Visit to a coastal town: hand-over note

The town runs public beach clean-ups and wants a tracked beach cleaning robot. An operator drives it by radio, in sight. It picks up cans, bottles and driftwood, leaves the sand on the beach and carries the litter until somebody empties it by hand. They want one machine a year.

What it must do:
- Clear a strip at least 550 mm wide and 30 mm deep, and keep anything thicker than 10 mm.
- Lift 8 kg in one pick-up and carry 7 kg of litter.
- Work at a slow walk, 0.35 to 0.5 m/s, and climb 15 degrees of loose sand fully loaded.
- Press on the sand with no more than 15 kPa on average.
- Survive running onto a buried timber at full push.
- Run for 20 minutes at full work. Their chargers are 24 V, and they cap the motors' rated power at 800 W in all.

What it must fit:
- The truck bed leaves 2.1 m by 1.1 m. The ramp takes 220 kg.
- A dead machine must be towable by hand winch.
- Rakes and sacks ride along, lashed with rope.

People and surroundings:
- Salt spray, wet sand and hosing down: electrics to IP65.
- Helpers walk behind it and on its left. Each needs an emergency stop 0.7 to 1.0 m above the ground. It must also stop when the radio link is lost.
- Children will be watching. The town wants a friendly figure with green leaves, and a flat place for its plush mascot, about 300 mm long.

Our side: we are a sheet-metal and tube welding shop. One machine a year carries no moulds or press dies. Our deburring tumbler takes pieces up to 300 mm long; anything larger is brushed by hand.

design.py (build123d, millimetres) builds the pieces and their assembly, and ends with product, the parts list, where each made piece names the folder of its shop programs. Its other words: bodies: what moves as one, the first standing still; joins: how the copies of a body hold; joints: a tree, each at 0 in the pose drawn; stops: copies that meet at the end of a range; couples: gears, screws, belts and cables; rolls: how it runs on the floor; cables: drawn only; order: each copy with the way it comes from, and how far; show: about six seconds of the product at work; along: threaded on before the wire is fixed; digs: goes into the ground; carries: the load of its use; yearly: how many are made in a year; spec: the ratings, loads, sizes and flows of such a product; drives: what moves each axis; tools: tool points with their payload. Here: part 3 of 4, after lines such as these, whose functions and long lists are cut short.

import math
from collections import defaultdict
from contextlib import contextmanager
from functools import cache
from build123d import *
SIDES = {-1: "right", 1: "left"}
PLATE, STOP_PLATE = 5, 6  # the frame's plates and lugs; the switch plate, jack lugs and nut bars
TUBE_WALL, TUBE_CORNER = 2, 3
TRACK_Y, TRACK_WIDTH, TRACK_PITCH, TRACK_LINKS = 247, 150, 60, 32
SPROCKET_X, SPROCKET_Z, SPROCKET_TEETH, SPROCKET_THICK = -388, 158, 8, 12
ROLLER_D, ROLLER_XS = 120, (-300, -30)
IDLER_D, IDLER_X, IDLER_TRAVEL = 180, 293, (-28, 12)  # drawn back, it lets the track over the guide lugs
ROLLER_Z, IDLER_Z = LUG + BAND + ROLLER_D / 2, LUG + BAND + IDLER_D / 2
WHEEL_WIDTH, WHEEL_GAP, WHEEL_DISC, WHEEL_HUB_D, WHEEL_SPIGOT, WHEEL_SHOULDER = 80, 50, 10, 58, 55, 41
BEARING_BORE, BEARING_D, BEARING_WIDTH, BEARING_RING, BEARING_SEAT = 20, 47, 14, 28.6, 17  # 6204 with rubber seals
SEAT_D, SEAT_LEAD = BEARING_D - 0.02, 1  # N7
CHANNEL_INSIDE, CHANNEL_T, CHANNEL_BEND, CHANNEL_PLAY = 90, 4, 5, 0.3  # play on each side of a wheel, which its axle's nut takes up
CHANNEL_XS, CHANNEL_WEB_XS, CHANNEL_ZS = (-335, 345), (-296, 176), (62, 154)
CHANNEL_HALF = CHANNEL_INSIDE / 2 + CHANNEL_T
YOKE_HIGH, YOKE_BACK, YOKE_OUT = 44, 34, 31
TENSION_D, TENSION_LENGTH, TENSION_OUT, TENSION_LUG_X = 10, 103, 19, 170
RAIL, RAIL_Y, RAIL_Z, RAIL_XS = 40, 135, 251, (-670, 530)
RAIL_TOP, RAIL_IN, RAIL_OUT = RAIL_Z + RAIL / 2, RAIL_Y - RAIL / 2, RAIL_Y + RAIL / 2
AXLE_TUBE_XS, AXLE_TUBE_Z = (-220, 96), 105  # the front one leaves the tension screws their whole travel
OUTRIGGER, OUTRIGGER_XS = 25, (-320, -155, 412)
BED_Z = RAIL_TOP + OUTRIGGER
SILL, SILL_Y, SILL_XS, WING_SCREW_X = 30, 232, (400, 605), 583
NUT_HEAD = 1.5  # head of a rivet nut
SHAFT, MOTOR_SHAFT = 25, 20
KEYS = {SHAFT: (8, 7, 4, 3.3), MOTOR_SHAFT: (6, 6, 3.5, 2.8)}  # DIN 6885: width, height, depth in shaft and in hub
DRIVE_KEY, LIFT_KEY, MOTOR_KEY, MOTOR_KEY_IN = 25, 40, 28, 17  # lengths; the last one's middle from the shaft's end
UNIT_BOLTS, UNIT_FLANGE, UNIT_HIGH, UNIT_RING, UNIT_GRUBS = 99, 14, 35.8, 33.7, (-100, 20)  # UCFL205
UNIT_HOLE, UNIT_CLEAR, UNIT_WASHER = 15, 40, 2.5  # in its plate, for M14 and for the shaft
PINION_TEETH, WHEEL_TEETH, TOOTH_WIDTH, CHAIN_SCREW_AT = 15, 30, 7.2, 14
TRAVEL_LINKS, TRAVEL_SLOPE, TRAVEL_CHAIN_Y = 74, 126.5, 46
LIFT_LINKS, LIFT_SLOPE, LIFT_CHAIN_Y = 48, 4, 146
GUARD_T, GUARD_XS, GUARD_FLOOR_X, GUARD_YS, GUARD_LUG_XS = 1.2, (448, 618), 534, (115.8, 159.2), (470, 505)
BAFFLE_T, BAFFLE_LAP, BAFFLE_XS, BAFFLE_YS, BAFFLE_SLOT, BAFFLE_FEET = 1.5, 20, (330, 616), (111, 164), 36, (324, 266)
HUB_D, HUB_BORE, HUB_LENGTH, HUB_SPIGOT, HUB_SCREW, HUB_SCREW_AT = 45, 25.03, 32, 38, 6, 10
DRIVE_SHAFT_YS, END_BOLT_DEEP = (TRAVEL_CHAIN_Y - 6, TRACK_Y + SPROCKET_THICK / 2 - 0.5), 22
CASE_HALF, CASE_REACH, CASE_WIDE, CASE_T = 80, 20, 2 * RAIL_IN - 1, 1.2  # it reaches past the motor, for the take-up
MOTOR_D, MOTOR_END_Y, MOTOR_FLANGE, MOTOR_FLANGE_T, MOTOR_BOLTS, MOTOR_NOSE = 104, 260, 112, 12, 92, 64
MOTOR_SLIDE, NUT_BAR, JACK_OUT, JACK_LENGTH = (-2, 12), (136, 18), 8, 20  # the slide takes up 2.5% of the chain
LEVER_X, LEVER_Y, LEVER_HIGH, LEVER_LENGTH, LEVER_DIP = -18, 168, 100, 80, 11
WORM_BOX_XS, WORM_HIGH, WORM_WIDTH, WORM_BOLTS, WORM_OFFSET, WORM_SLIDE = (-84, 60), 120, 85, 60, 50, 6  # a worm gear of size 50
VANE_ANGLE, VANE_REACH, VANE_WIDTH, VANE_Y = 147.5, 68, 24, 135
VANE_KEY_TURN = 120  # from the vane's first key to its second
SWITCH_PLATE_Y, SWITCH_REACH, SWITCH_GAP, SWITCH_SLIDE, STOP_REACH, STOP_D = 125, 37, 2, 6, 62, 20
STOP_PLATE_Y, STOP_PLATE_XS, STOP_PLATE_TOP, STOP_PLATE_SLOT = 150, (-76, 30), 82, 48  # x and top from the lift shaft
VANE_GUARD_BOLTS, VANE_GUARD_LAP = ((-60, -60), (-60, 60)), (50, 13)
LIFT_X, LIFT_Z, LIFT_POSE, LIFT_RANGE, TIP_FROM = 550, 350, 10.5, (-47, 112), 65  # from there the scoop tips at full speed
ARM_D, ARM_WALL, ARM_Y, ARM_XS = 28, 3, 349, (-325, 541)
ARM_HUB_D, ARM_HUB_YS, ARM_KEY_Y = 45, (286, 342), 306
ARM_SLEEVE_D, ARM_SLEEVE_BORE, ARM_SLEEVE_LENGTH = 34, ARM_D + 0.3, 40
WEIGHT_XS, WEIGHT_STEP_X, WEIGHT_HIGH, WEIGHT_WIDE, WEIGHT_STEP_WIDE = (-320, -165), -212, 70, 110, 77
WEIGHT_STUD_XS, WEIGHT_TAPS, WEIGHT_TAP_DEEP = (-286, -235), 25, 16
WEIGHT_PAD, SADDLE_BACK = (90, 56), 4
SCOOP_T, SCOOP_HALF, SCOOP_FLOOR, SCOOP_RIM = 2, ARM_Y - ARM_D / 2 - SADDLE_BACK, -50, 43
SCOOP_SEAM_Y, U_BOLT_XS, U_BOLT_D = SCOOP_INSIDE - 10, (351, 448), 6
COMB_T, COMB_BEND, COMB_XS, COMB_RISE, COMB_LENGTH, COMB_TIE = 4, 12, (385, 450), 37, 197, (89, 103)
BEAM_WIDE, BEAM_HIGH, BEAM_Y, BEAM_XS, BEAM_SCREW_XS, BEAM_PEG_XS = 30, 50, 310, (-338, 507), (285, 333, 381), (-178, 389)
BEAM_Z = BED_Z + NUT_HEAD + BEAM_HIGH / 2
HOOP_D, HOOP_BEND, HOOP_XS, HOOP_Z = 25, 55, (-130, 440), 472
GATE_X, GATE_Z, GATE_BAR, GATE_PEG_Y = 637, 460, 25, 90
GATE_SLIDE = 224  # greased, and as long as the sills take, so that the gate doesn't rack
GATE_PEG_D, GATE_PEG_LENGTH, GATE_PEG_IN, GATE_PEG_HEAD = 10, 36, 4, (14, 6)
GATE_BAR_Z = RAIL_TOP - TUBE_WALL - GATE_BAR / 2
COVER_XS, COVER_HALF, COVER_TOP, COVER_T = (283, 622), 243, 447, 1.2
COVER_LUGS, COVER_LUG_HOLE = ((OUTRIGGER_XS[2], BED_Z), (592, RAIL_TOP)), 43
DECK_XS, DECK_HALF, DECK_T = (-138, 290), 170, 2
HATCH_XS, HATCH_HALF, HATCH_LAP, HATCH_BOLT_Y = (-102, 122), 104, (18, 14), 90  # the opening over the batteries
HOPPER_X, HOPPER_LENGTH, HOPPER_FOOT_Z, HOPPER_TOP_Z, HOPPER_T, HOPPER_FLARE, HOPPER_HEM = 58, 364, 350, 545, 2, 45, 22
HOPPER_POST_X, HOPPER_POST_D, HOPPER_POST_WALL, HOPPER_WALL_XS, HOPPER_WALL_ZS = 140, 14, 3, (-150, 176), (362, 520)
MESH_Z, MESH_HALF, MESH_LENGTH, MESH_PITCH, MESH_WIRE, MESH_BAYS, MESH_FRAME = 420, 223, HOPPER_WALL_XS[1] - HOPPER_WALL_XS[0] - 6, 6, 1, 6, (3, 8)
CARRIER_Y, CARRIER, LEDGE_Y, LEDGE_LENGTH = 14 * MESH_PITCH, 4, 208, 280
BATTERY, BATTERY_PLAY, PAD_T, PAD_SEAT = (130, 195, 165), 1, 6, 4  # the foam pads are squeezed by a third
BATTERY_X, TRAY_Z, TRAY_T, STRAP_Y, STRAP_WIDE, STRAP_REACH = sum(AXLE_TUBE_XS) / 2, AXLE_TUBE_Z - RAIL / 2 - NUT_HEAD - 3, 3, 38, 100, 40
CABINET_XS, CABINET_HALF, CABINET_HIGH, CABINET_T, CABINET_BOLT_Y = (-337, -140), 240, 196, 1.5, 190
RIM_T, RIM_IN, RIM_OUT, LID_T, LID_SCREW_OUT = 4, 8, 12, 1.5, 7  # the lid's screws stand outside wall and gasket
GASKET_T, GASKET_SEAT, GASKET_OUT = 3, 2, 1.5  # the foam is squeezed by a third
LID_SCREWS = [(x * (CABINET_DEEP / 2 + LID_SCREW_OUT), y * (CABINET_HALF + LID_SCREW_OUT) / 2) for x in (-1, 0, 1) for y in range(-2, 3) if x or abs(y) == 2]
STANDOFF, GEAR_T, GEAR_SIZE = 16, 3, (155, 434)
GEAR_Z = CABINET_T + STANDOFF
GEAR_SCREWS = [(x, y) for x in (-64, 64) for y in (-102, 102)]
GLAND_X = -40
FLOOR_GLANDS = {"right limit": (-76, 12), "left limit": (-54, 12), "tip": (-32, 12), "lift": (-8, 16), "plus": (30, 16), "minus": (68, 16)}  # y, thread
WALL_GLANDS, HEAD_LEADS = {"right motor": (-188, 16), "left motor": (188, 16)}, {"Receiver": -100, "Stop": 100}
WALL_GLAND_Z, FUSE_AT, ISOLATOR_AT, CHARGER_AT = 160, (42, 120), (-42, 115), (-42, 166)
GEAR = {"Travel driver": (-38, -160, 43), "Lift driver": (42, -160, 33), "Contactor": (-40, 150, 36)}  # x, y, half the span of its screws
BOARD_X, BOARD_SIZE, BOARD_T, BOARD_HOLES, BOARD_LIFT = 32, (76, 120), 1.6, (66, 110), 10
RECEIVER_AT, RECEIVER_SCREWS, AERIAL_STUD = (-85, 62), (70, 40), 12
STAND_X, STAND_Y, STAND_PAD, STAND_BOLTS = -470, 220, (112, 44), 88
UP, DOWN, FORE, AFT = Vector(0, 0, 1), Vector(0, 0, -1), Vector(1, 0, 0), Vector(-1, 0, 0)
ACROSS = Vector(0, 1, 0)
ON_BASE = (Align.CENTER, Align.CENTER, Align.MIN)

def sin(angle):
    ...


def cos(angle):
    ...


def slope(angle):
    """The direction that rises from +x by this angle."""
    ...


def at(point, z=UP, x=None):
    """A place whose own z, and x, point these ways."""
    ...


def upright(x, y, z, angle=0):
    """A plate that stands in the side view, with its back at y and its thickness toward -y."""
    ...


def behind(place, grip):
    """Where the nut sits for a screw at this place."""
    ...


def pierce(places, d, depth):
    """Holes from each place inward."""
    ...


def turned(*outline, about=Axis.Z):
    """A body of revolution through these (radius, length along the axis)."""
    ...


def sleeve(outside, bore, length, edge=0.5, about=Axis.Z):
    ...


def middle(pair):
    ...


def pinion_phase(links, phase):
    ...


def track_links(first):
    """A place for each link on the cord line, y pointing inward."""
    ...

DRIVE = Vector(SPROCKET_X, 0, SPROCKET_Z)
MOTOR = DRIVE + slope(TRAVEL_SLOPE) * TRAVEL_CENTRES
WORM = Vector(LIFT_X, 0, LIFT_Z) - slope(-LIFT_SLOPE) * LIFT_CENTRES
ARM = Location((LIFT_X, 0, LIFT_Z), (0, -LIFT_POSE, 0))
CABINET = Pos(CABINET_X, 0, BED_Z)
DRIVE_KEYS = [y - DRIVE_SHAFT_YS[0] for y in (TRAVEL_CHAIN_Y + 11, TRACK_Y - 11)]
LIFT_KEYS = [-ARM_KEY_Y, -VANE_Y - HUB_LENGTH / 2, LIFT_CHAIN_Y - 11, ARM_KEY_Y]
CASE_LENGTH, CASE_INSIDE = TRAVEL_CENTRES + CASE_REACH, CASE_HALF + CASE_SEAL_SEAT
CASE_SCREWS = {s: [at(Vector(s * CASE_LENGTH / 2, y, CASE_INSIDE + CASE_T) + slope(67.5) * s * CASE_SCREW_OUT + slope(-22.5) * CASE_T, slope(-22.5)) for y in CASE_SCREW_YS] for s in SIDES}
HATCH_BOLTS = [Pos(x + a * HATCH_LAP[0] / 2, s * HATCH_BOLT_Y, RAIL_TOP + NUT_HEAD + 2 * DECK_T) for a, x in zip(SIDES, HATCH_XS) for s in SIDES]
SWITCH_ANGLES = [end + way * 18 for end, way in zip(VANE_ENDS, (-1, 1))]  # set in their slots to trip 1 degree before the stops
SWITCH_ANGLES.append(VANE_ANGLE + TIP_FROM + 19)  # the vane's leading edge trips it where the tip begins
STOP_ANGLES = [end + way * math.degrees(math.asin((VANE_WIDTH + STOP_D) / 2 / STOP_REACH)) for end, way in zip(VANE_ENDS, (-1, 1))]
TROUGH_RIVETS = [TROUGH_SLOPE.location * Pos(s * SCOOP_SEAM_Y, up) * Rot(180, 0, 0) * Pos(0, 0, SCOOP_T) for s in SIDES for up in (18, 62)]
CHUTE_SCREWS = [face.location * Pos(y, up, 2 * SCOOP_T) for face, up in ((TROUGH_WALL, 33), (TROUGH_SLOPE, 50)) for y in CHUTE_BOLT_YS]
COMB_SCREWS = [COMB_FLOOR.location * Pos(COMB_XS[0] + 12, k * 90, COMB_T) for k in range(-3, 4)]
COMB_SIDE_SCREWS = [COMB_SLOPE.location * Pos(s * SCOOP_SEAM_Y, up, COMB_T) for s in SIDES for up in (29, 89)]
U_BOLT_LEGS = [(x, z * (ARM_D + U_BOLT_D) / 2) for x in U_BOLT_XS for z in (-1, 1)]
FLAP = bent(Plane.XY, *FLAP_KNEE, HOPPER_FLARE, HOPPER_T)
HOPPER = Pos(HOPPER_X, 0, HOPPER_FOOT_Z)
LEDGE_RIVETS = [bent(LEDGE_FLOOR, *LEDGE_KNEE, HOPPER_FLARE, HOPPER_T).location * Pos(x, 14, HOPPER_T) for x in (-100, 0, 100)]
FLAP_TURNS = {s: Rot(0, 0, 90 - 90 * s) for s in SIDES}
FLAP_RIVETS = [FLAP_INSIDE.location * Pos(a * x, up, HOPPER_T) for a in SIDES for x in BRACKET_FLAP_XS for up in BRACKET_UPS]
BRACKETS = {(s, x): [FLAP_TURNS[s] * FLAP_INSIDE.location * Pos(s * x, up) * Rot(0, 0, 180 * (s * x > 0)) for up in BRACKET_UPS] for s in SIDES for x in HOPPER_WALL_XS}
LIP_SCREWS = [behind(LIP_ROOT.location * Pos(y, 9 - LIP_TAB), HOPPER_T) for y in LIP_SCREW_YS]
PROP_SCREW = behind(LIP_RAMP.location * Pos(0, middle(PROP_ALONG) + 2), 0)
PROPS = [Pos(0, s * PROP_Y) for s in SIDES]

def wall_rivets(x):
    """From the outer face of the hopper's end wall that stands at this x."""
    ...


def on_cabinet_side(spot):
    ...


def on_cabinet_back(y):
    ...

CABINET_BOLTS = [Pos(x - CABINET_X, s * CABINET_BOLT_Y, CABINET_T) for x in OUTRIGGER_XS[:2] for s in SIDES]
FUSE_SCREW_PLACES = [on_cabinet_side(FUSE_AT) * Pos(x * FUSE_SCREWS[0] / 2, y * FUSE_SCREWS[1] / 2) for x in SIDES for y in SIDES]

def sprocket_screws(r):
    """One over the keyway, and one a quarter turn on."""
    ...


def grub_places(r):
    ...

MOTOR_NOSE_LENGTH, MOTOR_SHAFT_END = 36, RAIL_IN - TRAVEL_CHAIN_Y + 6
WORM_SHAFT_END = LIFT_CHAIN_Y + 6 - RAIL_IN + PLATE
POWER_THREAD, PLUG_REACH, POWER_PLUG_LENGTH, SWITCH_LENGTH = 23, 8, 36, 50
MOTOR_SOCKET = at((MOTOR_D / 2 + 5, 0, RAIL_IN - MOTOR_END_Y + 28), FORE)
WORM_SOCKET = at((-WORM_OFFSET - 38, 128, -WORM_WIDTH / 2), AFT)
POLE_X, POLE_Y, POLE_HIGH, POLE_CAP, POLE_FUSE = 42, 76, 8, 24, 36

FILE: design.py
def make_stop_button_head():
    with BuildPart() as head:
        with Locations((0, 0, 20)):
            Cylinder(20, 19, align=ON_BASE)
        fillet(head.edges().group_by(Axis.Z)[-1], 9.5)
        with Locations((0, 0, 6)):
            Cylinder(9.15, 15, align=ON_BASE)
    return head.part


def make_start_button_cap():
    with BuildPart() as cap:
        with Locations((0, 0, 6)):
            Cylinder(9.15, 5, align=ON_BASE)
    return cap.part


def make_isolator():
    with BuildPart() as isolator:
        turned((0, 18), (14, 18), (20, 12), (20, 0), (11, 0), (11, -40), (0, -40))
        with Locations((0, 0, 18)):
            Box(46, 9, 16, align=ON_BASE)
    return isolator.part


def make_charge_socket():
    with BuildPart() as socket:
        turned((0, 2), (8, 2), (8, 9), (10.5, 9), (10.5, 3), (15, 3), (15, 0), (11, 0), (11, -14), (0, -14))
    return socket.part


def make_sensor_socket():
    with BuildPart() as socket:
        hexagon(19, 4)
        turned((0, 0), (8, 0), (8, -15), (0, -15))
        pierce([Pos(0, 0, 4)], 12, 8.5)
    return socket.part


def make_sensor_plug():
    """Its ring seats on z = 0."""
    with BuildPart() as plug:
        turned((0, -8), (6, -8), (6, 0), (10, 0), (10, 6), (9.5, 6), (9.5, 36), (6, PLUG_LENGTH), (0, PLUG_LENGTH))
    return plug.part


def make_receiver():
    """Its four tapped holes open on z = 0."""
    with BuildPart() as receiver:
        with BuildSketch():
            RectangleRounded(RECEIVER_SCREWS[0] + 18, RECEIVER_SCREWS[1] + 18, 5)
        extrude(amount=-28)
        pierce([Pos(x * RECEIVER_SCREWS[0] / 2, y * RECEIVER_SCREWS[1] / 2) for x in SIDES for y in SIDES], 5, 12)
    return receiver.part


def make_aerial():
    with BuildPart() as aerial:
        turned((0, 110), (3, 110), (4.5, 20), (5, 20), (5, 0), (3, 0), (3, -AERIAL_STUD), (0, -AERIAL_STUD))
    return aerial.part


def make_limit_switch():
    """Its sensing face lies on z = 0."""
    with BuildPart() as switch:
        turned((0, 0), (5.5, 0), (6, -0.5), (6, -SWITCH_LENGTH), (0, -SWITCH_LENGTH))
    return switch.part


def make_mesh():
    """A grill that lifts out; its top lies on z = 0."""
    rim, deep = MESH_FRAME
    bay = (MESH_LENGTH - 2 * rim + MESH_WIRE) / MESH_BAYS
    with BuildPart() as mesh:
        with BuildSketch():
            RectangleRounded(MESH_LENGTH, 2 * MESH_HALF, rim)
            Rectangle(MESH_LENGTH - 2 * rim, 2 * (MESH_HALF - rim), mode=Mode.SUBTRACT)
        extrude(amount=-deep)
        with BuildSketch():
            Rectangle(MESH_LENGTH - 2 * rim, 2 * (MESH_HALF - rim))
            with GridLocations(bay, MESH_PITCH, MESH_BAYS, 2 * (MESH_HALF - rim) // MESH_PITCH):
                Rectangle(bay - MESH_WIRE, MESH_PITCH - MESH_WIRE, mode=Mode.SUBTRACT)
        extrude(amount=-MESH_WIRE)
        with Locations(*[(0, s * CARRIER_Y, -MESH_WIRE) for s in SIDES]):
            Box(MESH_LENGTH - rim, CARRIER, CARRIER, align=(Align.CENTER, Align.CENTER, Align.MAX))
    return mesh.part


def capsule(a, b, r):
    """A rod with round ends."""
    length = math.dist(a, b)
    side = Wire([Edge.make_three_point_arc((0, 0, -r), (r * sin(45), 0, -r * cos(45)), (r, 0, 0)), Edge.make_line((r, 0, 0), (r, 0, length)),
                 Edge.make_three_point_arc((r, 0, length), (r * sin(45), 0, length + r * cos(45)), (0, 0, length + r)), Edge.make_line((0, 0, length + r), (0, 0, -r))])
    return Solid.revolve(Face(side), 360, Axis.Z).moved(at(a, Vector(b) - Vector(a)))


def make_mascot_head():
    with BuildPart() as head:
        add(capsule((-40, -88, 44), (-2, -88, 88), 46))
        add(capsule((-60, -88, 66), (-101, -88, 84), 2))  # feeler
        add(capsule((-52, -128, 16), (-38, -160, 16), 20))
        split(bisect_by=Plane.XY)
    return head.part


def make_mascot_body():
    with BuildPart() as body:
        add(capsule((34, -84, 37), (84, -80, 33), 41))
        for x, y in ((136, -112), (120, -40)):  # legs and feet
            add(capsule((88, (y - 80) / 2, 20), (x, y, 15), 14))
            add(capsule((x + 8, y, 15), (x + 14, y, 30), 19))
        add(capsule((22, -112, 22), (26, -150, 13), 15))
        add(capsule((40, -60, 44), (62, -8, 36), 14))
        split(bisect_by=Plane.XY)
        add(make_mascot_head(), mode=Mode.SUBTRACT)
    return body.part


def make_mascot_bobble():
    with BuildPart() as bobble:
        with Locations((-110, -88, 88)):
            Sphere(13)
        add(capsule((-60, -88, 66), (-101, -88, 84), 2), mode=Mode.SUBTRACT)
    return bobble.part


# ---------------------------------------------------------------- standard parts, to their sizes
PITCH = {3: 0.5, 4: 0.7, 5: 0.8, 6: 1, 8: 1.25, 10: 1.5, 12: 1.75, 14: 2, 16: 2}
FLANGE_BOLTS = {6: (10, 6.6, 14.2, 1.1), 8: (13, 8.1, 18, 1.2)}  # DIN 6921: flats, head, flange, its edge
FLANGE_NUTS = {8: (13, 8, 17.9, 1.2), 14: (21, 14, 29.9, 2.1)}  # DIN 6923
HEX_HEADS = {6: (10, 4), 14: (21, 8.8)}  # ISO 4017
CAP_HEADS = {6: (10, 5), 8: (13, 6)}  # ISO 4762: head, key
BUTTON_HEADS = {3: (5.7, 1.65, 2), 4: (7.6, 2.2, 2.5), 5: (9.5, 2.75, 3), 6: (10.5, 3.3, 4)}  # ISO 7380: head, height, key
NUTS = {5: (8, 4.7), 6: (10, 5.2), 8: (13, 6.8), 10: (16, 8.4), 16: (24, 14.8)}  # ISO 4032
CLINCH = {4: (5.4, 7.9, 2), 5: (6.4, 8.7, 2), 6: (8.7, 11, 4)}  # shank, body, height
RIVET_NUTS = {6: (9, 13, 14, 6.5, 7.2), 8: (11, 16, 16.5, 8, 9)}  # body, head, length, thread, neck
PLUG_TIGHT = 0.06
SEAL_T, SEAL_SEAT = 1.2, 1  # flat rubber seals, free and squeezed
PLUG_LENGTH = 47
GLANDS = {12: (15, 22, 6.5), 16: (19, 25, 10)}  # flats, height, cable


def hexagon(flats, high, z=0, mode=Mode.ADD):
    with BuildSketch(Plane.XY.offset(z)) as outline:
        RegularPolygon(flats / 2, 6, major_radius=False)
    extrude(outline.sketch, amount=high, mode=mode)


def shank(d, length):
    turned((0, 0), (d / 2, 0), (d / 2, 0.6 - length), (d / 2 - 0.6, -length), (0, -length))


def make_flange_bolt(d, length):
    flats, high, rim, edge = FLANGE_BOLTS[d]
    with BuildPart() as bolt:
        hexagon(flats, high)
        turned((0, 0), (rim / 2, 0), (rim / 2, edge), (flats / 2 - 0.2, edge + 0.22 * (rim - flats)), (0, edge))
        shank(d, length)
    return bolt.part


def make_flange_nut(d):
    flats, high, rim, edge = FLANGE_NUTS[d]
    with BuildPart() as nut:
        hexagon(flats, high)
        turned((0, 0), (rim / 2, 0), (rim / 2, edge), (flats / 2 - 0.2, edge + 0.22 * (rim - flats)), (0, edge))
        Cylinder(d / 2, 3 * high, mode=Mode.SUBTRACT)
    return nut.part


def make_hex_bolt(d, length):
    with BuildPart() as bolt:
        hexagon(*HEX_HEADS[d])
        shank(d, length)
    return bolt.part


def make_cap_screw(d, length):
    rim, key = CAP_HEADS[d]
    with BuildPart() as screw:
        turned((0, 0), (rim / 2, 0), (rim / 2, d - 0.6), (rim / 2 - 0.6, d), (0, d))
        shank(d, length)
        hexagon(key, d, 0.45 * d, Mode.SUBTRACT)
    return screw.part


def make_button_screw(d, length):
    rim, high, key = BUTTON_HEADS[d]
    with BuildPart() as screw:
        turned((0, 0), (rim / 2, 0), (rim / 2, 0.15 * high), (0.42 * rim, 0.55 * high), (0.24 * rim, high), (0, high))
        shank(d, length)
        hexagon(key, high, 0.35 * high, Mode.SUBTRACT)
    return screw.part


def make_tapping_screw():
    with BuildPart() as screw:
        turned((0, 3.5), (2.6, 3.5), (4, 2), (4, 0), (2.1, 0), (2.1, -6.1), (0.4, -9.5), (0, -9.5))
        with Locations((0, 0, 3.5)):
            Box(4, 1, 3, mode=Mode.SUBTRACT)
            Box(1, 4, 3, mode=Mode.SUBTRACT)
    return screw.part


def make_set_screw(length):
    with BuildPart() as screw:
        shank(HUB_SCREW, length)
        hexagon(3, 3, -3, Mode.SUBTRACT)
    return screw.part


def make_nut(d, flats=None, high=None):
    with BuildPart() as nut:
        hexagon(*((flats, high) if flats else NUTS[d]))
        Cylinder(d / 2, 40, mode=Mode.SUBTRACT)
    return nut.part


def make_lock_nut(d, high):
    with BuildPart() as nut:
        hexagon(*NUTS[d])
        Cylinder(0.46 * NUTS[d][0], high, align=ON_BASE)
        Cylinder(d / 2, 40, mode=Mode.SUBTRACT)
    return nut.part


def make_washer(bore, outside, thick):
    with BuildPart() as washer:
        turned((bore / 2, 0), (outside / 2, 0), (outside / 2, thick), (bore / 2, thick))
    return washer.part


def make_clinch_nut(d):
    stem, body, high = CLINCH[d]
    with BuildPart() as nut:
        turned((d / 2, -0.9), (stem / 2, -0.9), (stem / 2, 0), (body / 2, 0), (body / 2, high), (d / 2, high))
    return nut.part


def make_rivet_nut(d):
    """As set in a tube's wall."""
    body, head, length, thread, neck = RIVET_NUTS[d]
    bulge = [(body / 2, -TUBE_WALL), (body / 2 + 1.5, -TUBE_WALL), (body / 2 + 1.5, -TUBE_WALL - 1), (body / 2, -TUBE_WALL - 2)]
    with BuildPart() as nut:
        turned((neck / 2, NUT_HEAD), (head / 2, NUT_HEAD), (head / 2, 0), (body / 2, 0), *bulge, (body / 2, -length), (d / 2, -length), (d / 2, thread - length), (neck / 2, thread - length))
    return nut.part


def make_blind_rivet(grip):
    with BuildPart() as rivet:
        turned((0, 0.5), (1.2, 0.5), (1.2, 1.7), (2.7, 1.4), (4.2, 0.6), (4.2, 0), (2, 0), (2, -grip), (2.9, -grip - 1.2), (2.2, -grip - 4), (0, -grip - 4))
    return rivet.part


def make_key(shaft, length):
    wide, high, _, _ = KEYS[shaft]
    with BuildPart() as key:
        with BuildSketch():
            SlotOverall(length, wide)
        extrude(amount=high)
    return key.part


def make_gland(d):
    flats, high, cable = GLANDS[d]
    with BuildPart() as gland:
        hexagon(flats, 3.5)
        turned((0, -8), (d / 2, -8), (d / 2, 0), (0.4 * flats, 0), (0.4 * flats, 5.5), (0.55 * flats, 5.5), (0.55 * flats, high - 5), (0.4 * flats, high), (0, high))
        Cylinder(cable / 2, 3 * high, mode=Mode.SUBTRACT)
    return gland.part


def make_plug(wide, high):
    with BuildPart() as plug:
        with BuildSketch():
            RectangleRounded(wide, high, TUBE_CORNER)
        extrude(amount=3)
        with BuildSketch():
            RectangleRounded(wide - 2 * TUBE_WALL + PLUG_TIGHT, high - 2 * TUBE_WALL + PLUG_TIGHT, 1.5)
            RectangleRounded(wide - 4 * TUBE_WALL, high - 4 * TUBE_WALL, 1, mode=Mode.SUBTRACT)
        extrude(amount=-7)
    return plug.part


def make_arm_plug():
    r = (ARM_D + PLUG_TIGHT) / 2 - ARM_WALL
    with BuildPart() as plug:
        turned((0, 2), (ARM_D / 2 - 1, 2), (ARM_D / 2, 1), (ARM_D / 2, 0), (r, 0), (r, -11), (r - 1, -12), (r - 2.5, -12), (r - 2.5, -1), (0, -1))
    return plug.part


def make_tube_insert():
    with BuildPart() as insert:
        sleeve(HOOP_D - 2 * TUBE_WALL - 0.3, 8, 22)
    return insert.part


def make_weld_standoff():
    with BuildPart() as standoff:
        turned((0, 0), (3.75, 0), (3.75, 1), (3, 1), (3, STANDOFF), (2, STANDOFF), (2, STANDOFF - 6), (0, STANDOFF - 6))
    return standoff.part


def make_blind_weld_nut():
    with BuildPart() as nut:
        turned((3, 0), (6, 0), (6, 11), (5, 12), (0, 12), (0, 9), (3, 9))
    return nut.part


def make_board_standoff():
    with BuildPart() as standoff:
        hexagon(5.5, BOARD_LIFT)
        shank(3, 6)
        pierce([Pos(0, 0, BOARD_LIFT)], 3, 6)
    return standoff.part


U_BOLT_LEG = ARM_D / 2 + SADDLE_BACK + SCOOP_T + 9


def make_u_bolt():
    """Round a tube on the x axis, with its legs along -z."""
    r = (ARM_D + U_BOLT_D) / 2
    with BuildPart() as bolt:
        with BuildLine(Plane.YZ):
            Line((-r, -U_BOLT_LEG), (-r, 0))
            ThreePointArc((-r, 0), (0, r), (r, 0))
            Line((r, 0), (r, -U_BOLT_LEG))
        with BuildSketch(Plane(origin=(0, -r, -U_BOLT_LEG))):
            Circle(U_BOLT_D / 2)
        sweep()
    return bolt.part


def make_saddle():
    """Between tube and sheet, so that the U-bolt's nuts draw on solid metal."""
    with BuildPart() as saddle:
        with Locations((0, 0, -ARM_D / 2 - SADDLE_BACK)):
            Box(14, ARM_D + 20, SADDLE_BACK + 6, align=ON_BASE)
        Cylinder(ARM_D / 2, 20, rotation=(0, 90, 0), mode=Mode.SUBTRACT)
        pierce([Pos(0, s * (ARM_D + U_BOLT_D) / 2) for s in SIDES], 6.6, ARM_D)
    return saddle.part


def make_wing_screw():
    with BuildPart() as screw:
        Cone(8, 6.25, 10, align=ON_BASE)
        with BuildSketch(Plane.XZ):
            for s in SIDES:
                SlotCenterPoint((s * 9, 10.5), (s * 13, 13.6), 12.8)
        extrude(amount=1.8, both=True)
        shank(8, 20)
    return screw.part


# ---------------------------------------------------------------- layout: each copy's place and body, its joins, and the order of assembly
PLACES, BODIES, JOINS, JOINTS, COUPLES, ORDER = defaultdict(list), {"frame": []}, [], [], [], [[]]


def put(name, place, body="frame"):
    PLACES[name].append(place)
    BODIES.setdefault(body, []).append(f"{name}-{len(PLACES[name])}")
    return BODIES[body][-1]


def step(copies, way=None, travel=None, **words):
    ORDER[-1].append({"put": list(copies), **({"from": list(way), "travel": travel} if way else {}), **words})


def join(copy, kind, *others):
    JOINS.extend([copy, other, kind] for other in others)


def fit(name, place, way=None, travel=None, body="frame", weld=(), press=(), **words):
    """One copy and its step."""
    copy = put(name, place, body)
    step([copy], way, travel, **words)
    join(copy, "weld", *weld)
    join(copy, "press", *press)
    return copy


def fasten(name, places, travel, body="frame", press=(), then=None):
    """Screws, nuts and rivets, each put in along its own axis; then: the way that leads out from there."""
    ways = defaultdict(list)
    for place in places:
        ways[tuple(round(v, 6) + 0.0 for v in Plane(place).z_dir)].append(put(name, place, body))
    for way, copies in ways.items():
        if then:
            step(copies, path=[list(Vector(way) * travel), list(then)])
        else:
            step(copies, way, travel)
        for copy in copies:
            join(copy, "press", *press)
    return [copy for copies in ways.values() for copy in copies]


@contextmanager
def aside(name, way=None, travel=None, **words):
    """What is built inside this block is put in as one."""
    ORDER.append([])
    yield
    steps = ORDER.pop()
    ORDER[-1].append({"group": name, "steps": steps})
    step(["@" + name], way, travel, **words)


def hinge(name, x, y, z, **words):
    JOINTS.append({"name": name, "type": "hinge", "on": "frame", "moves": name, "at": [x, y, z], "axis": [0, 1, 0], **words})


def across(x, y, z):
    """A tube whose x lies across the robot."""
    return Pos(x, y, z) * Rot(0, 0, 90)


def key(shaft, length, place, z, body):
    """A key in the keyway at z on the +x side of the shaft at this place."""
    seat = place * at((shaft / 2 - KEYS[shaft][2], 0, z), FORE, UP)
    return fit(f"Key {KEYS[shaft][0]}x{KEYS[shaft][1]}x{length}", seat, Plane(seat).z_dir, 10, body)


def set_screw(shaft, place, z, body, length=8):
    """It bears on the key."""
    fasten(f"Set screw M6x{length}", [place * at((shaft / 2 - KEYS[shaft][2] + KEYS[shaft][1] + length, 0, z), FORE)], 28, body)


def lock_sprocket(shaft, place, body):
    set_screw(shaft, place, CHAIN_SCREW_AT, body)
    fasten("Set screw M6x8", [place * sprocket_screws(shaft / 2 + 8)[1]], 28, body)


def sealed(name, place, d, travel):
    """A gland or socket on its flat seal."""
    fasten(f"Panel seal {d}", [place], 10)
    fasten(name, [place * Pos(0, 0, SEAL_SEAT)], travel)

def set_rivet_nuts(d, places, tube):
    join(tube, "crimp", *fasten(f"Rivet nut M{d}", places, 22))


def bearing_unit(place, body, travel):
    step([put("Unit housing", place), put("Unit inner ring", place, body)], Plane(place).z_dir, travel)


def lock_unit(place, body):
    fasten("Set screw M6x5", [place * grub for grub in grub_places(SHAFT / 2 + 5)], 8, body)


def bolt_unit(place, from_plate=False):
    for s in SIDES:
        face = place * Pos(s * UNIT_BOLTS / 2, 0, UNIT_FLANGE)
        head, nut = (face, behind(face, UNIT_FLANGE + PLATE))[::-1 if from_plate else 1]
        fasten("Washer M14", [head], 10)
        fasten("Bolt M14x40", [head * Pos(0, 0, UNIT_WASHER)], 42)
        fasten("Nut M14", [nut], 20)


def drive_plate(s):
    return upright(SPROCKET_X, s * (RAIL_IN - PLATE) + PLATE * (s > 0), SPROCKET_Z, TRAVEL_SLOPE)


def jack(s, back):
    """On the drive plate, this far behind the travel motor's flange: z points away from the motor, and y outward."""
    along = slope(TRAVEL_SLOPE)
    return at(MOTOR + ACROSS * s * RAIL_IN - along * (MOTOR_FLANGE / 2 + back), -along, along.cross(ACROSS * s))


def weld_main_frame():
    rails = {-1: fit("Long rail", Pos(middle(RAIL_XS), -RAIL_Y, RAIL_Z))}
    tail = fit("Tail tube", across(RAIL_XS[0] + RAIL / 2 + 5, 0, RAIL_Z), ACROSS, 50, weld=[rails[-1]])
    rails[1] = fit("Long rail", Pos(middle(RAIL_XS), RAIL_Y, RAIL_Z), ACROSS, 50, weld=[tail])
    nose = fit("Nose tube", across(RAIL_XS[1] + RAIL / 2, 0, RAIL_Z), FORE, 50, weld=rails.values())
    axles = []
    for x in AXLE_TUBE_XS:
        posts = [fit("Post", Pos(x, s * RAIL_Y, middle((AXLE_TUBE_Z, RAIL_Z))) * Rot(0, 90, 0), DOWN, 50, weld=[rails[s]]) for s in SIDES]
        axles.append(fit("Axle tube", across(x, 0, AXLE_TUBE_Z), DOWN, 50, weld=posts))
    outriggers = [fit("Outrigger", across(x, 0, RAIL_TOP + OUTRIGGER / 2), UP, 50, weld=rails.values()) for x in OUTRIGGER_XS]
    for s in SIDES:
        out, outer_face = ACROSS * s, lambda y: s * y + PLATE * (s > 0)
        frame = fit("Track frame", Pos(0, s * TRACK_Y, CHANNEL_ZS[1] - CHANNEL_T), out, 60, weld=axles)
        for side in SIDES:
            fit("Tension lug", at((TENSION_LUG_X - PLATE / 2 * side, s * TRACK_Y + side * CHANNEL_HALF, IDLER_Z), FORE * side, DOWN), UP, 40, weld=[frame])
        plate = fit("Drive plate", drive_plate(s), slope(TRAVEL_SLOPE), 450, weld=[rails[s]])
        fit("Jack lug", jack(s, -MOTOR_SLIDE[0]), out, 30, weld=[plate])
        fit("Bearing plate", upright(SPROCKET_X, outer_face(RAIL_OUT), SPROCKET_Z, 180), out, 20, weld=[rails[s]])
        plate = fit("Bearing plate", upright(LIFT_X, outer_face(SILL_Y - SILL / 2 - PLATE), LIFT_Z), out, 30, weld=[nose])
        sill = fit("Sill", Pos(middle(SILL_XS), s * SILL_Y, RAIL_TOP - SILL / 2), out, 50, weld=[plate, outriggers[2]])
        fit("Weld nut M8", at((WING_SCREW_X, s * SILL_Y, RAIL_TOP - SILL), DOWN), DOWN, 20, weld=[sill])
        for (x, foot), base in zip(COVER_LUGS, (outriggers[2], sill)):
            fit("Cover lug", upright(x, outer_face(COVER_HALF - COVER_T - PLATE), foot), UP, 30, weld=[base])
        fit("Tow eye", upright(RAIL_XS[0] + 40, outer_face(RAIL_OUT), RAIL_Z - 16), out, 30, weld=[rails[s]])
        foot = fit("Stand foot", across(STAND_X, s * middle((RAIL_IN, STAND_Y + STAND_PAD[1] / 2 + 3)), RAIL_TOP + RAIL / 2), UP, 30, weld=[rails[s]])
        fit("Stand pad", Pos(STAND_X, s * STAND_Y, RAIL_TOP + RAIL), UP, 30, weld=[foot])
    fit("Lift plate", upright(WORM.X, RAIL_IN, WORM.Z), -ACROSS, 30, weld=[rails[1]])
    plates = [fit(name, upright(LIFT_X, y, LIFT_Z), UP, 30, weld=[rails[-1], nose]) for name, y in (("Switch plate", STOP_PLATE - SWITCH_PLATE_Y), ("Stop plate", -STOP_PLATE_Y))]
    for angle in STOP_ANGLES:
        fit("Stop pin", at(Vector(LIFT_X, STOP_PLATE - SWITCH_PLATE_Y, LIFT_Z) + slope(angle) * STOP_REACH, -ACROSS), -ACROSS, 40, weld=plates)
    for x in GUARD_LUG_XS:
        fit("Cover lug", upright(x, GUARD_YS[0] + GUARD_T + PLATE, RAIL_TOP), UP, 30, weld=[rails[1]])
    for s in SIDES:
        set_rivet_nuts(6, [Pos(HOPPER_X + a * HOPPER_POST_X, s * RAIL_Y, RAIL_TOP) for a in SIDES], rails[s])
        fasten("Frame plug", [at((RAIL_XS[0], s * RAIL_Y, RAIL_Z), AFT, UP)], 20, press=[rails[s]])
    for x, axle in zip(AXLE_TUBE_XS, axles):
        set_rivet_nuts(6, [at(Vector(x, s * STRAP_Y, AXLE_TUBE_Z) + way * RAIL / 2, way) for way in (UP, DOWN) for s in SIDES], axle)
    for x, outrigger in zip(OUTRIGGER_XS, outriggers):
        fasten("Outrigger plug", [at((x, s * (BEAM_Y + BEAM_WIDE / 2), RAIL_TOP + OUTRIGGER / 2), ACROSS * s, UP) for s in SIDES], 20, press=[outrigger])


def fit_wheel(disc, body, x, z, s, way, travel):
    """A roller or the idler with its bearings, greased seals and spacers; gives one of its discs and the place of its middle, z outward."""
    centre = at((x, s * TRACK_Y, z), ACROSS * s, FORE)
    ends = (centre, centre * Rot(180, 0, 0))
    with aside(body, way, travel):
        hub = fit("Wheel hub", centre, body=body)
        discs = [fit(disc, end * Pos(0, 0, WHEEL_GAP / 2), Plane(end).z_dir, 20, body, weld=[hub]) for end in ends]
        for end in ends:
            seat, out = end * Pos(0, 0, BEARING_SEAT), Plane(end).z_dir
            rings = [put("Bearing outer ring", seat, body), put("Bearing inner ring", seat)]
            step(rings, out, 30)
            join(rings[0], "press", hub)
            fit("Shaft seal", behind(end, SEAT_LEAD - WHEEL_WIDTH / 2), out, 15, body, press=[hub])
            fit("Outer spacer", seat * Pos(0, 0, BEARING_WIDTH), out, 20)
            if end is centre:
                fit("Inner spacer", centre * Pos(0, 0, -BEARING_SEAT), -out, 70)
    hinge(body, x, s * TRACK_Y, z)
    return discs[0], centre


def axle_nut(seat):
    fasten("Washer M16", [seat], 25)
    fasten("Lock nut M16", [seat * Pos(0, 0, 3)], 25)


def fit_wheels(s):
    wheels = {}
    for x, which in zip(ROLLER_XS, ("rear", "middle")):
        body = f"{SIDES[s]} {which} roller"
        wheels[body], centre = fit_wheel("Roller disc", body, x, ROLLER_Z, s, DOWN, 100)
        fit("Roller axle", centre, ACROSS * s, 130)
        axle_nut(behind(centre, CHANNEL_HALF))
    body = f"{SIDES[s]} idler"
    wheels[body], centre = fit_wheel("Idler disc", body, IDLER_X, IDLER_Z, s, DOWN, 150)
    ends = [end * Pos(0, 0, CHANNEL_HALF) for end in (centre, centre * Rot(180, 0, 0))]
    lug_faces = [end * at((TENSION_LUG_X - IDLER_X + PLATE / 2, 0, TENSION_OUT), FORE) for end in ends]
    for k, (end, face) in enumerate(zip(ends, lug_faces)):
        with aside(f"{SIDES[s]} tensioner {k + 1}", FORE, 50):
            yoke = fit("Tension yoke", end)
            fit("Tension screw", end * at((-YOKE_BACK - CHANNEL_BEND - CHANNEL_T, 0, TENSION_OUT), AFT), AFT, 20, weld=[yoke])
            fit("Tension nut", face, AFT, 45)
    fit("Idler axle", centre, ACROSS * s, 140)
    for end, face in zip(ends, lug_faces):
        axle_nut(end * Pos(0, 0, CHANNEL_T))
        fit("Tension nut", behind(face, PLATE), path=[[-21, 0, 0], [0, 0, 60]])
    return wheels


def fit_travel_drive(s):
    """Gives the track sprocket, and the motor's two parts."""
    out, body, rotor = ACROSS * s, f"{SIDES[s]} track", f"{SIDES[s]} motor"
    on_shaft = lambda y, way, angle=TRAVEL_SLOPE + 180: at(DRIVE + out * y, out * way, slope(angle))
    units = [on_shaft(RAIL_IN - PLATE, -1, 0), on_shaft(RAIL_OUT + PLATE, 1, 90)]
    for unit in units:
        bearing_unit(unit, body, 20)
        bolt_unit(unit)
    face, tooth = TRACK_Y + SPROCKET_THICK / 2, track_links(0.5)[0].position - Vector(SPROCKET_X, SPROCKET_Z)
    fit("Drive spacer", on_shaft(RAIL_OUT + PLATE + UNIT_HIGH, 1), out, 70, body)
    with aside(f"{SIDES[s]} sprocket", AFT, 200):
        hub = fit("Hub", on_shaft(face, -1), body=body)
        sprocket = fit("Track sprocket", on_shaft(face, -1, math.degrees(math.atan2(tooth.Y, tooth.X))), out, 20, body, weld=[hub])
    start = on_shaft(DRIVE_SHAFT_YS[0], 1)
    with aside(f"{SIDES[s]} drive shaft", out, 220):
        fit("Drive shaft", start, body=body)
        key(SHAFT, DRIVE_KEY, start, DRIVE_KEYS[1], body)
    for unit in units:
        lock_unit(unit, body)
    key(SHAFT, DRIVE_KEY, start, DRIVE_KEYS[0], body)
    chain_wheel = fit("Chain wheel", on_shaft(TRAVEL_CHAIN_Y, 1), -out, 34, body)
    lock_sprocket(SHAFT, on_shaft(TRAVEL_CHAIN_Y, 1), body)
    set_screw(SHAFT, on_shaft(face, -1), HUB_LENGTH - HUB_SCREW_AT, body)
    fasten("End washer", [on_shaft(face, 1)], 20, body)
    fasten("Bolt M8x16", [on_shaft(face + 1.5, 1)], 20, body)
    hinge(body, SPROCKET_X, s * TRACK_Y, SPROCKET_Z)

    phase = TRAVEL_SLOPE + 180 + pinion_phase(TRAVEL_LINKS, 0)
    on_motor = lambda y, way, angle=phase: at(MOTOR + out * y, out * way, slope(angle))
    seat = on_motor(RAIL_IN, -1, TRAVEL_SLOPE)
    motor = [put("Travel motor", seat), put("Travel motor shaft", on_motor(RAIL_IN, -1), rotor)]
    step([*motor, put("Freewheel lever", Pos(MOTOR + out * LEVER_Y))], out, 90)
    for y in SIDES:
        fit("Nut bar", seat * Pos(0, y * MOTOR_BOLTS / 2, PLATE), -out, 20)
    fasten("Bolt M8x25", [behind(seat * Pos(x * MOTOR_BOLTS / 2, y * MOTOR_BOLTS / 2), MOTOR_FLANGE_T) for x in SIDES for y in SIDES], 30)
    fasten(f"Cap screw M8x{JACK_LENGTH}", [jack(s, JACK_LENGTH) * Pos(0, JACK_OUT)], 22)
    fasten("Motor plug", [seat * MOTOR_SOCKET], 12)
    key(MOTOR_SHAFT, MOTOR_KEY, on_motor(RAIL_IN, -1), MOTOR_SHAFT_END - MOTOR_KEY_IN, rotor)
    pinion = fit("Chain pinion", on_motor(TRAVEL_CHAIN_Y, 1), -out, 34, rotor)
    lock_sprocket(MOTOR_SHAFT, on_motor(TRAVEL_CHAIN_Y, 1), rotor)
    loop = fit("Travel chain", upright(MOTOR.X, s * TRAVEL_CHAIN_Y, MOTOR.Z, TRAVEL_SLOPE + 180), in_place="wound")  # closed by its joining link
    hinge(rotor, MOTOR.X, s * TRAVEL_CHAIN_Y, MOTOR.Z)
    COUPLES.append({"follows": rotor, "drive": body, "between": [pinion, chain_wheel], "belt": loop})
    return sprocket, motor


def fit_chain_case():
    """Packed with grease; the seams get a bead of sealant."""
    along, seals = slope(TRAVEL_SLOPE), [fit("Case seal", drive_plate(s), in_place="wound") for s in SIDES]
    for k, seal in enumerate(seals):
        join(seal, "glue", f"Drive plate-{k + 1}")
    screws = []
    for turn, off in ((1, 10), (-1, 60)):
        inward = slope(TRAVEL_SLOPE + 90) * turn
        half = at(DRIVE + along * CASE_LENGTH / 2 - inward * (CASE_INSIDE + CASE_T), inward, along * turn)
        with aside(f"chain case {turn:+}", path=[list(slope(TRAVEL_SLOPE - 22.5) * turn * off), list(along * turn * 450)]):
            case = fit("Chain case", half)
            fasten("Clinch nut M5", [half * nut for nut in CASE_SCREWS[-1]], 10, press=[case])
        join(case, "clamp", *seals)
        screws += [half * screw for screw in CASE_SCREWS[1]]
    fasten("Screw M5x12", screws, 14)


def fit_lift():
    """Gives the motor's two parts, and the vane."""
    shaft_place = ARM * at((0, 0, 0), ACROSS, FORE)
    on_shaft = lambda y, way, angle=LIFT_POSE: at((LIFT_X, y, LIFT_Z), ACROSS * way, slope(angle))
    units = [on_shaft(s * (SILL_Y - SILL / 2 - PLATE), -s, 90) for s in SIDES]
    with aside("lift shaft", FORE, 120):
        fit("Lift shaft", shaft_place, body="lift")
        key(SHAFT, LIFT_KEY, shaft_place, LIFT_KEYS[2], "lift")
        chain_wheel = fit("Chain wheel", on_shaft(LIFT_CHAIN_Y, -1), ACROSS, 220, "lift")
        lock_sprocket(SHAFT, on_shaft(LIFT_CHAIN_Y, -1), "lift")
        for turn in (0, VANE_KEY_TURN):
            key(SHAFT, LIFT_KEY, shaft_place * Rot(0, 0, turn), LIFT_KEYS[1], "lift")
        with aside("vane", -ACROSS, 210):
            hub = fit("Vane hub", on_shaft(-VANE_Y, -1), body="lift")
            vane = fit("Vane", on_shaft(-VANE_Y, -1, LIFT_POSE + VANE_ANGLE), ACROSS, 20, "lift", weld=[hub])
        set_screw(SHAFT, on_shaft(-VANE_Y, -1), HUB_LENGTH - HUB_SCREW_AT, "lift", 5)
        for unit, s in zip(units, SIDES):
            step([put("Unit housing", unit), put("Unit inner ring", unit, "lift")], ACROSS * s, 160)
            lock_unit(unit, "lift")
    for unit in units:
        bolt_unit(unit, from_plate=True)
    hinge("lift", LIFT_X, 0, LIFT_Z, axis=[0, -1, 0], range=[end - LIFT_POSE for end in LIFT_RANGE])

    face, phase = RAIL_IN - PLATE, pinion_phase(LIFT_LINKS, LIFT_POSE + LIFT_SLOPE) - LIFT_SLOPE
    on_motor = lambda y, way, angle=phase: at(WORM + ACROSS * y, ACROSS * way, slope(angle))
    motor = [put("Lift motor", on_motor(face, 1, 0)), put("Lift motor shaft", on_motor(face, 1), "lift motor")]
    step(motor, -ACROSS, 50)
    fasten("Bolt M8x16", [on_motor(face, 1, 0) * Pos(x * WORM_BOLTS / 2, y * WORM_BOLTS / 2, PLATE) for x in SIDES for y in SIDES], 20)
    fasten("Motor plug", [on_motor(face, 1, 0) * WORM_SOCKET], 12)
    key(SHAFT, DRIVE_KEY, on_motor(face, 1), WORM_SHAFT_END - MOTOR_KEY_IN, "lift motor")
    pinion = fit("Lift pinion", on_motor(LIFT_CHAIN_Y, -1), ACROSS, 40, "lift motor")
    lock_sprocket(SHAFT, on_motor(LIFT_CHAIN_Y, -1), "lift motor")
    loop = fit("Lift chain", upright(WORM.X, LIFT_CHAIN_Y, WORM.Z, -LIFT_SLOPE), in_place="wound")  # closed by its joining link
    hinge("lift motor", WORM.X, LIFT_CHAIN_Y, WORM.Z)
    COUPLES.append({"follows": "lift motor", "drive": "lift", "between": [pinion, chain_wheel], "belt": loop})
    with aside("chain guard", FORE, 200):
        guard = fit("Chain guard", Pos(0, middle(GUARD_YS), RAIL_TOP))
        fit("Guard cheek", upright(GUARD_XS[1], GUARD_YS[1] + GUARD_T, RAIL_TOP + 2 * GUARD_T), ACROSS, 20, weld=[guard])  # spot welds
    fasten("Bolt M6x10", [at((x, GUARD_YS[0], RAIL_TOP + COVER_LUG_HOLE), -ACROSS) for x in GUARD_LUG_XS], 14)
    cheek = upright(LIFT_X, -STOP_PLATE_Y - PLATE, LIFT_Z)
    fit("Vane guard", cheek, UP, 180)
    fasten("Bolt M6x10", [cheek * Pos(*spot, GUARD_T) for spot in VANE_GUARD_BOLTS], 14)
    return motor, vane


def fit_limit_switches():
    for angle in SWITCH_ANGLES:
        seat = at(Vector(LIFT_X, -SWITCH_PLATE_Y, LIFT_Z) + slope(angle) * SWITCH_REACH, -ACROSS)
        face = seat * Pos(0, 0, VANE_Y - SWITCH_PLATE_Y - SWITCH_GAP)
        fit("Limit switch", face, ACROSS, 20)
        fasten("Switch nut", [seat], 12, then=FORE * 90)
        fasten("Switch nut", [behind(seat, STOP_PLATE)], 45)
        fasten("Switch plug", [behind(face, SWITCH_LENGTH - PLUG_REACH)], 12)


BATTERIES = [Pos(BATTERY_X + s * BATTERY[0] / 2, 0, TRAY_Z + TRAY_T) * Rot(0, 0, 90 + 90 * s) for s in SIDES]


def pole(battery, s):
    """The top of this battery's pole on this side."""
    return BATTERIES[battery].position + Vector(POLE_X * (1 - 2 * battery), s * POLE_Y, BATTERY[2] + POLE_HIGH)


def fit_battery_strap(s, path):
    """The rear one (-1) or the front one (1)."""
    crown = Pos(BATTERY_X, 0, TRAY_Z + TRAY_T + BATTERY[2] + PAD_SEAT) * Rot(0, 0, 90 - 90 * s)
    with aside(f"battery strap {s:+}", path=path):
        strap = fit("Battery strap", crown)
        join(fit("Battery pad", crown * Pos(BATTERY[0] - TRAY_T - STRAP_REACH / 2, 0, -PAD_T), DOWN, 20), "glue", strap)
    fasten("Bolt M6x20", [Pos(AXLE_TUBE_XS[s > 0], y * STRAP_Y, AXLE_TUBE_Z + RAIL / 2 + NUT_HEAD + TRAY_T) for y in SIDES], 22)


def fit_battery_tray():
    fit("Battery tray", Pos(BATTERY_X, 0, TRAY_Z), DOWN, 60)
    fasten("Bolt M6x20", [at((x, s * STRAP_Y, TRAY_Z), DOWN) for x in AXLE_TUBE_XS for s in SIDES], 22)
    fit_battery_strap(-1, [[0, 0, 5], [130, 0, 0], [0, 0, 200]])


def fit_batteries():
    """Last of all, the way they are changed: one at a time, down through the hopper in front of the head, and through the deck's hatch."""
    way_out = [[0, 0, 200], [96, 0, 0], [0, 0, 300]]
    fit("Battery", BATTERIES[0], path=[[BATTERY[0], 0, 0], *way_out])
    fit("Battery", BATTERIES[1], path=way_out)
    fit_battery_strap(1, way_out)
    for which in ((0, -1), (1, -1), (0, 1)):
        fit("Pole terminal", Pos(pole(*which)), path=[[0, 0, 30], [130, 0, 0], [0, 0, 300]])
    fasten("Pole fuse", [Pos(pole(1, 1)) * Rot(0, 0, 90)], 30)
    fit("Deck hatch", Pos(middle(HATCH_XS), 0, RAIL_TOP + NUT_HEAD + DECK_T), path=[[0, 0, 20], [34, 0, 0], [0, 0, 200], [115, 0, 0], [0, 0, 200]])
    fasten("Bolt M6x10", HATCH_BOLTS, 14)
    join(fit("Mesh", Pos(HOPPER_X + middle(HOPPER_WALL_XS), 0, MESH_Z), path=[[0, 0, 103], [125, 0, 0], [0, 0, 200]]), "rests", "Mesh ledge-1", "Mesh ledge-2")


GEAR_TOP = CABINET * Pos(0, 0, GEAR_Z + GEAR_T)
GLAND_PLACES = {**{name: (CABINET * at((GLAND_X, y, 0), DOWN), d) for name, (y, d) in FLOOR_GLANDS.items()},
                **{name: (CABINET * on_cabinet_back(y), d) for name, (y, d) in WALL_GLANDS.items()}}
HEAD_SOCKETS = {name: CABINET * on_cabinet_back(y) for name, y in HEAD_LEADS.items()}
HEAD_PLUGS = {name: place * Pos(0, 0, SEAL_SEAT + 4) for name, place in HEAD_SOCKETS.items()}
FUSE_BLOCK = CABINET * on_cabinet_side(FUSE_AT) * Pos(0, 0, SEAL_SEAT)


def fit_cabinet():
    with aside("cabinet", UP, 60):
        wrap = fit("Cabinet wrap", CABINET)
        with aside("cabinet floor", AFT, 210):
            floor = fit("Cabinet floor", CABINET, weld=[wrap])
            for bolt in CABINET_BOLTS:
                fit("Blind weld nut", CABINET * bolt, UP, 10, weld=[floor])
            for spot in GEAR_SCREWS:
                fit("Weld standoff", CABINET * Pos(*spot, CABINET_T), UP, 10, weld=[floor])
        rim = fit("Cabinet rim", CABINET * Pos(0, 0, CABINET_HIGH), UP, 20, weld=[wrap, floor])
        for place, d in GLAND_PLACES.values():
            sealed(f"Gland M{d}", place, d, 12)
            fasten(f"Gland nut M{d}", [behind(place, CABINET_T)], 35)
        for name, place in HEAD_SOCKETS.items():
            sealed(f"{name} socket", place, 16, 20)
            fasten("Gland nut M16", [behind(place, CABINET_T)], 35)
        with aside("gear plate", UP, 200):
            fit("Gear plate", GEAR_TOP * Pos(0, 0, -GEAR_T))
            for name, (x, y, half) in GEAR.items():
                fit(name, GEAR_TOP * Pos(x, y), UP, 20)
                fasten("Screw M4x8", [GEAR_TOP * Pos(x, y + s * half, 3) for s in SIDES], 12)
            posts = [GEAR_TOP * Pos(BOARD_X + a * BOARD_HOLES[0] / 2, s * BOARD_HOLES[1] / 2) for a in SIDES for s in SIDES]
            fasten("Board standoff", posts, 10)
            fit("Control board", GEAR_TOP * Pos(BOARD_X, 0, BOARD_LIFT), UP, 20)
            fasten("Screw M3x6", [post * Pos(0, 0, BOARD_LIFT + BOARD_T) for post in posts], 10)
        fasten("Screw M4x8", [GEAR_TOP * Pos(*spot) for spot in GEAR_SCREWS], 12)
        step([put(f"Fuse block{part}", FUSE_BLOCK) for part in ("", " lid", " seal")], ACROSS, 40)
        fasten("Screw M4x8", [CABINET * behind(screw, CABINET_T) for screw in FUSE_SCREW_PLACES], 40, then=UP * 150)
        for name, spot in (("Isolator", ISOLATOR_AT), ("Charge socket", CHARGER_AT)):
            sealed(name, CABINET * on_cabinet_side(spot), 22, 45)
            fasten("Panel nut M22", [CABINET * behind(on_cabinet_side(spot), CABINET_T)], 50)
    fasten("Cap screw M6x10", [CABINET * behind(bolt, CABINET_T + TUBE_WALL) for bolt in CABINET_BOLTS], 37)
    top = CABINET * Pos(0, 0, CABINET_HIGH + RIM_T)
    join(fit("Cabinet gasket", top, UP, 20), "glue", rim)
    with aside("cabinet lid", UP, 20):
        lid = fit("Cabinet lid", top * Pos(0, 0, GASKET_SEAT))
        fit("Lid frame", top, DOWN, 20, weld=[lid])  # spot welds
    fasten("Screw M4x8", [top * Pos(*spot, GASKET_SEAT + LID_T) for spot in LID_SCREWS], 14)


def fit_bed():
    with aside("deck", path=[[0, 0, 100], [15, 0, 0], [0, 0, 150]]):
        deck = fit("Deck", Pos(middle(DECK_XS), 0, RAIL_TOP + NUT_HEAD))
        fasten("Clinch nut M6", [behind(bolt, 2 * DECK_T) for bolt in HATCH_BOLTS], 10, press=[deck])
    with aside("front cover", UP, 170):
        cover = fit("Front cover", Pos(middle(COVER_XS), 0, COVER_TOP))
        for name, y in zip(("Inner baffle", "Outer baffle"), BAFFLE_YS):
            fit(name, Pos(middle(BAFFLE_XS), y, COVER_TOP - COVER_T), DOWN, 160, weld=[cover])  # spot welds
        for prop in PROPS:
            bracket = fit("Lip bracket", HOPPER * prop, UP, 20, weld=[cover])  # spot welds
            fasten("Clinch nut M4", [behind(HOPPER * prop * PROP_SCREW, 2 * HOPPER_T)], 5, press=[bracket])
    fasten("Bolt M6x10", [at((x, s * COVER_HALF, foot + COVER_LUG_HOLE), ACROSS * s) for x, foot in COVER_LUGS for s in SIDES], 14)
    with aside("gate", FORE, GATE_SLIDE):
        bar = fit("Gate bar", across(GATE_X, 0, GATE_BAR_Z))
        gate = fit("Gate hoop", across(GATE_X, 0, GATE_BAR_Z + GATE_BAR / 2), UP, 20, weld=[bar])
        for s in SIDES:
            fit("Gate slide", Pos(GATE_X - (GATE_BAR + GATE_SLIDE) / 2, s * SILL_Y, GATE_BAR_Z), AFT, 20, weld=[bar])
            fit("Gate peg", at((GATE_X, s * GATE_PEG_Y, GATE_Z - HOOP_D / 2 + GATE_PEG_IN), DOWN), DOWN, 20, weld=[gate])
        fasten("Outrigger plug", [at((GATE_X, s * (SILL_Y + GATE_BAR / 2 + 5), GATE_BAR_Z), ACROSS * s, UP) for s in SIDES], 20, press=[bar])
    fasten("Wing screw", [at((WING_SCREW_X, s * SILL_Y, GATE_BAR_Z - GATE_BAR / 2 - 20), DOWN, Vector(1, 0.5, 0)) for s in SIDES], 25)
    low, high = BEAM_Z - BEAM_HIGH / 2, BEAM_Z + BEAM_HIGH / 2
    for s in SIDES:
        y = s * BEAM_Y
        with aside(f"{SIDES[s]} beam", UP, 40):
            beam = fit("Side beam", Pos(middle(BEAM_XS), y, BEAM_Z))
            for x in BEAM_PEG_XS:
                fit("Gate peg", at((x, y, low + GATE_PEG_IN), DOWN), DOWN, 20, weld=[beam])
            set_rivet_nuts(8, [at((x, y, low), DOWN) for x in OUTRIGGER_XS], beam)
            fasten("Beam plug", [at((x, y, BEAM_Z), way, ACROSS) for x, way in zip(BEAM_XS, (AFT, FORE))], 20, press=[beam])
            fasten("Beam screw", [at((x, y + s * BEAM_WIDE / 2, BEAM_Z + 12), ACROSS * s) for x in BEAM_SCREW_XS], 14)  # they close spare holes
            with aside(f"{SIDES[s]} rail", UP, 20):
                rail = fit("Side rail", Pos(middle(HOOP_XS), y, high))
                for x in HOOP_XS:
                    fit("Tube insert", Pos(x, y, high), DOWN, 30, weld=[rail])
            fasten("Cap screw M8x20", [at((x, y, high - TUBE_WALL), DOWN) for x in HOOP_XS], 75)
        fasten("Cap screw M8x20", [at((x, y, BED_Z - TUBE_WALL), DOWN) for x in OUTRIGGER_XS], 48)


def fit_hopper():
    posts = [(HOPPER_X + a * HOPPER_POST_X, s * RAIL_Y) for a in SIDES for s in SIDES]
    for spot in posts:
        fit("Hopper post", Pos(*spot, RAIL_TOP + NUT_HEAD + DECK_T), UP, 30)
    with aside("hopper", UP, 250):
        for s in SIDES:
            half = HOPPER * FLAP_TURNS[s]
            with aside(f"{SIDES[s]} flap", ACROSS * s, 220):
                fit("Hopper flap", half)
                fit("Mesh ledge", half, Plane(half * FLAP.location).z_dir, 20)
                for bracket in (bracket for x in HOPPER_WALL_XS for bracket in BRACKETS[s, x]):
                    fit("Hopper bracket", HOPPER * bracket, Plane(half * FLAP.location).z_dir, 20)
                fasten("Rivet 4x8", [half * rivet for rivet in LEDGE_RIVETS + FLAP_RIVETS], 15)
            if s < 0:
                fit("Hopper rear wall", HOPPER, AFT, 40)
                fit("Hopper front wall", HOPPER, FORE, 40)
        fasten("Rivet 4x8", [HOPPER * rivet for x in HOPPER_WALL_XS for rivet in wall_rivets(x)], 15)
    for spot in posts:
        fit("Bolt M6x100", Pos(*spot, HOPPER_FOOT_Z + HOPPER_T), UP, 105)
    with aside("lip", UP, 100):
        lip = fit("Hopper lip", HOPPER)
        fasten("Clinch nut M4", [behind(HOPPER * screw, 2 * HOPPER_T) for screw in LIP_SCREWS], 10, press=[lip])
    fasten("Screw M4x8", [HOPPER * screw for screw in LIP_SCREWS + [prop * PROP_SCREW for prop in PROPS]], 12)


def fit_arms():
    for s in SIDES:
        key(SHAFT, LIFT_KEY, ARM * at((0, 0, 0), ACROSS, FORE), s * ARM_KEY_Y, "lift")
        outward = lambda x, y: ARM * at((x, s * y, 0), ACROSS * s, FORE)
        with aside(f"{SIDES[s]} arm", ACROSS * s, 60):
            hub = fit("Arm hub", outward(0, ARM_HUB_YS[0]), body="lift")
            pipe = fit("Arm sleeve", ARM * at((-ARM_SLEEVE_LENGTH / 2, s * ARM_Y, 0), FORE), ACROSS * s, 30, "lift", weld=[hub])
            arm = fit("Arm", ARM * Pos(0, s * ARM_Y), Plane(ARM).x_dir, 360, "lift", weld=[pipe])
            for x in WEIGHT_STUD_XS:
                fit("Weight stud", outward(x, ARM_Y - ARM_D / 2), ACROSS * s, 40, "lift", weld=[arm])  # plug weld
            fit("Weight pad", outward(middle(WEIGHT_STUD_XS), ARM_Y + ARM_D / 2), ACROSS * s, 130, "lift", weld=[arm])
            fasten("Arm plug", [ARM * at((x, s * ARM_Y, 0), way) for x, way in zip(ARM_XS, (AFT, FORE))], 20, "lift", press=[arm])
        set_screw(SHAFT, outward(0, ARM_HUB_YS[0]), ARM_KEY_Y - ARM_HUB_YS[0], "lift")
        fit("Counterweight", outward(0, ARM_Y + ARM_D / 2 + PLATE), ACROSS * s, 140, "lift")
        fasten("Lock nut M8", [outward(x, ARM_Y + ARM_D / 2 + PLATE + WEIGHT_WIDE) for x in WEIGHT_STUD_XS], 20, "lift")
        for x in U_BOLT_XS:
            fit("Saddle", outward(x, ARM_Y), -ACROSS * s, 20, "lift")
    with aside("scoop", Plane(ARM).z_dir, 120):
        fit("Scoop trough", ARM, body="lift")
        fit("Scoop chute", ARM, Plane(ARM).z_dir, 60, "lift")
        fasten("Screw M5x12", [ARM * screw for screw in CHUTE_SCREWS], 16, "lift")
        fasten("Lock nut M5", [behind(ARM * screw, 2 * SCOOP_T) for screw in CHUTE_SCREWS], 16, "lift")
        for s in SIDES:
            fit(f"Scoop side {SIDES[s]}", ARM, ACROSS * s, 40, "lift")
        fasten("Rivet 4x10", [ARM * rivet for rivet in TROUGH_RIVETS], 15, "lift")
        comb = fit("Comb", ARM, Plane(ARM).z_dir, 120, "lift")
        fasten("Screw M6x16", [ARM * screw for screw in COMB_SCREWS], 20, "lift")
        fasten("Lock nut M6", [behind(ARM * screw, COMB_T + SCOOP_T) for screw in COMB_SCREWS], 20, "lift")
        fasten("Screw M5x14", [ARM * screw for screw in COMB_SIDE_SCREWS], 16, "lift")
        fasten("Lock nut M5", [behind(ARM * screw, COMB_T + SCOOP_T) for screw in COMB_SIDE_SCREWS], 16, "lift")
    for s in SIDES:
        fasten("U-bolt", [ARM * at((x, s * ARM_Y, 0), ACROSS * s, FORE) for x in U_BOLT_XS], 50, "lift")
        fasten("Lock nut M6", [ARM * at((x, s * (SCOOP_HALF - SCOOP_T), z), -ACROSS * s) for x, z in U_BOLT_LEGS], 16, "lift")
    return comb
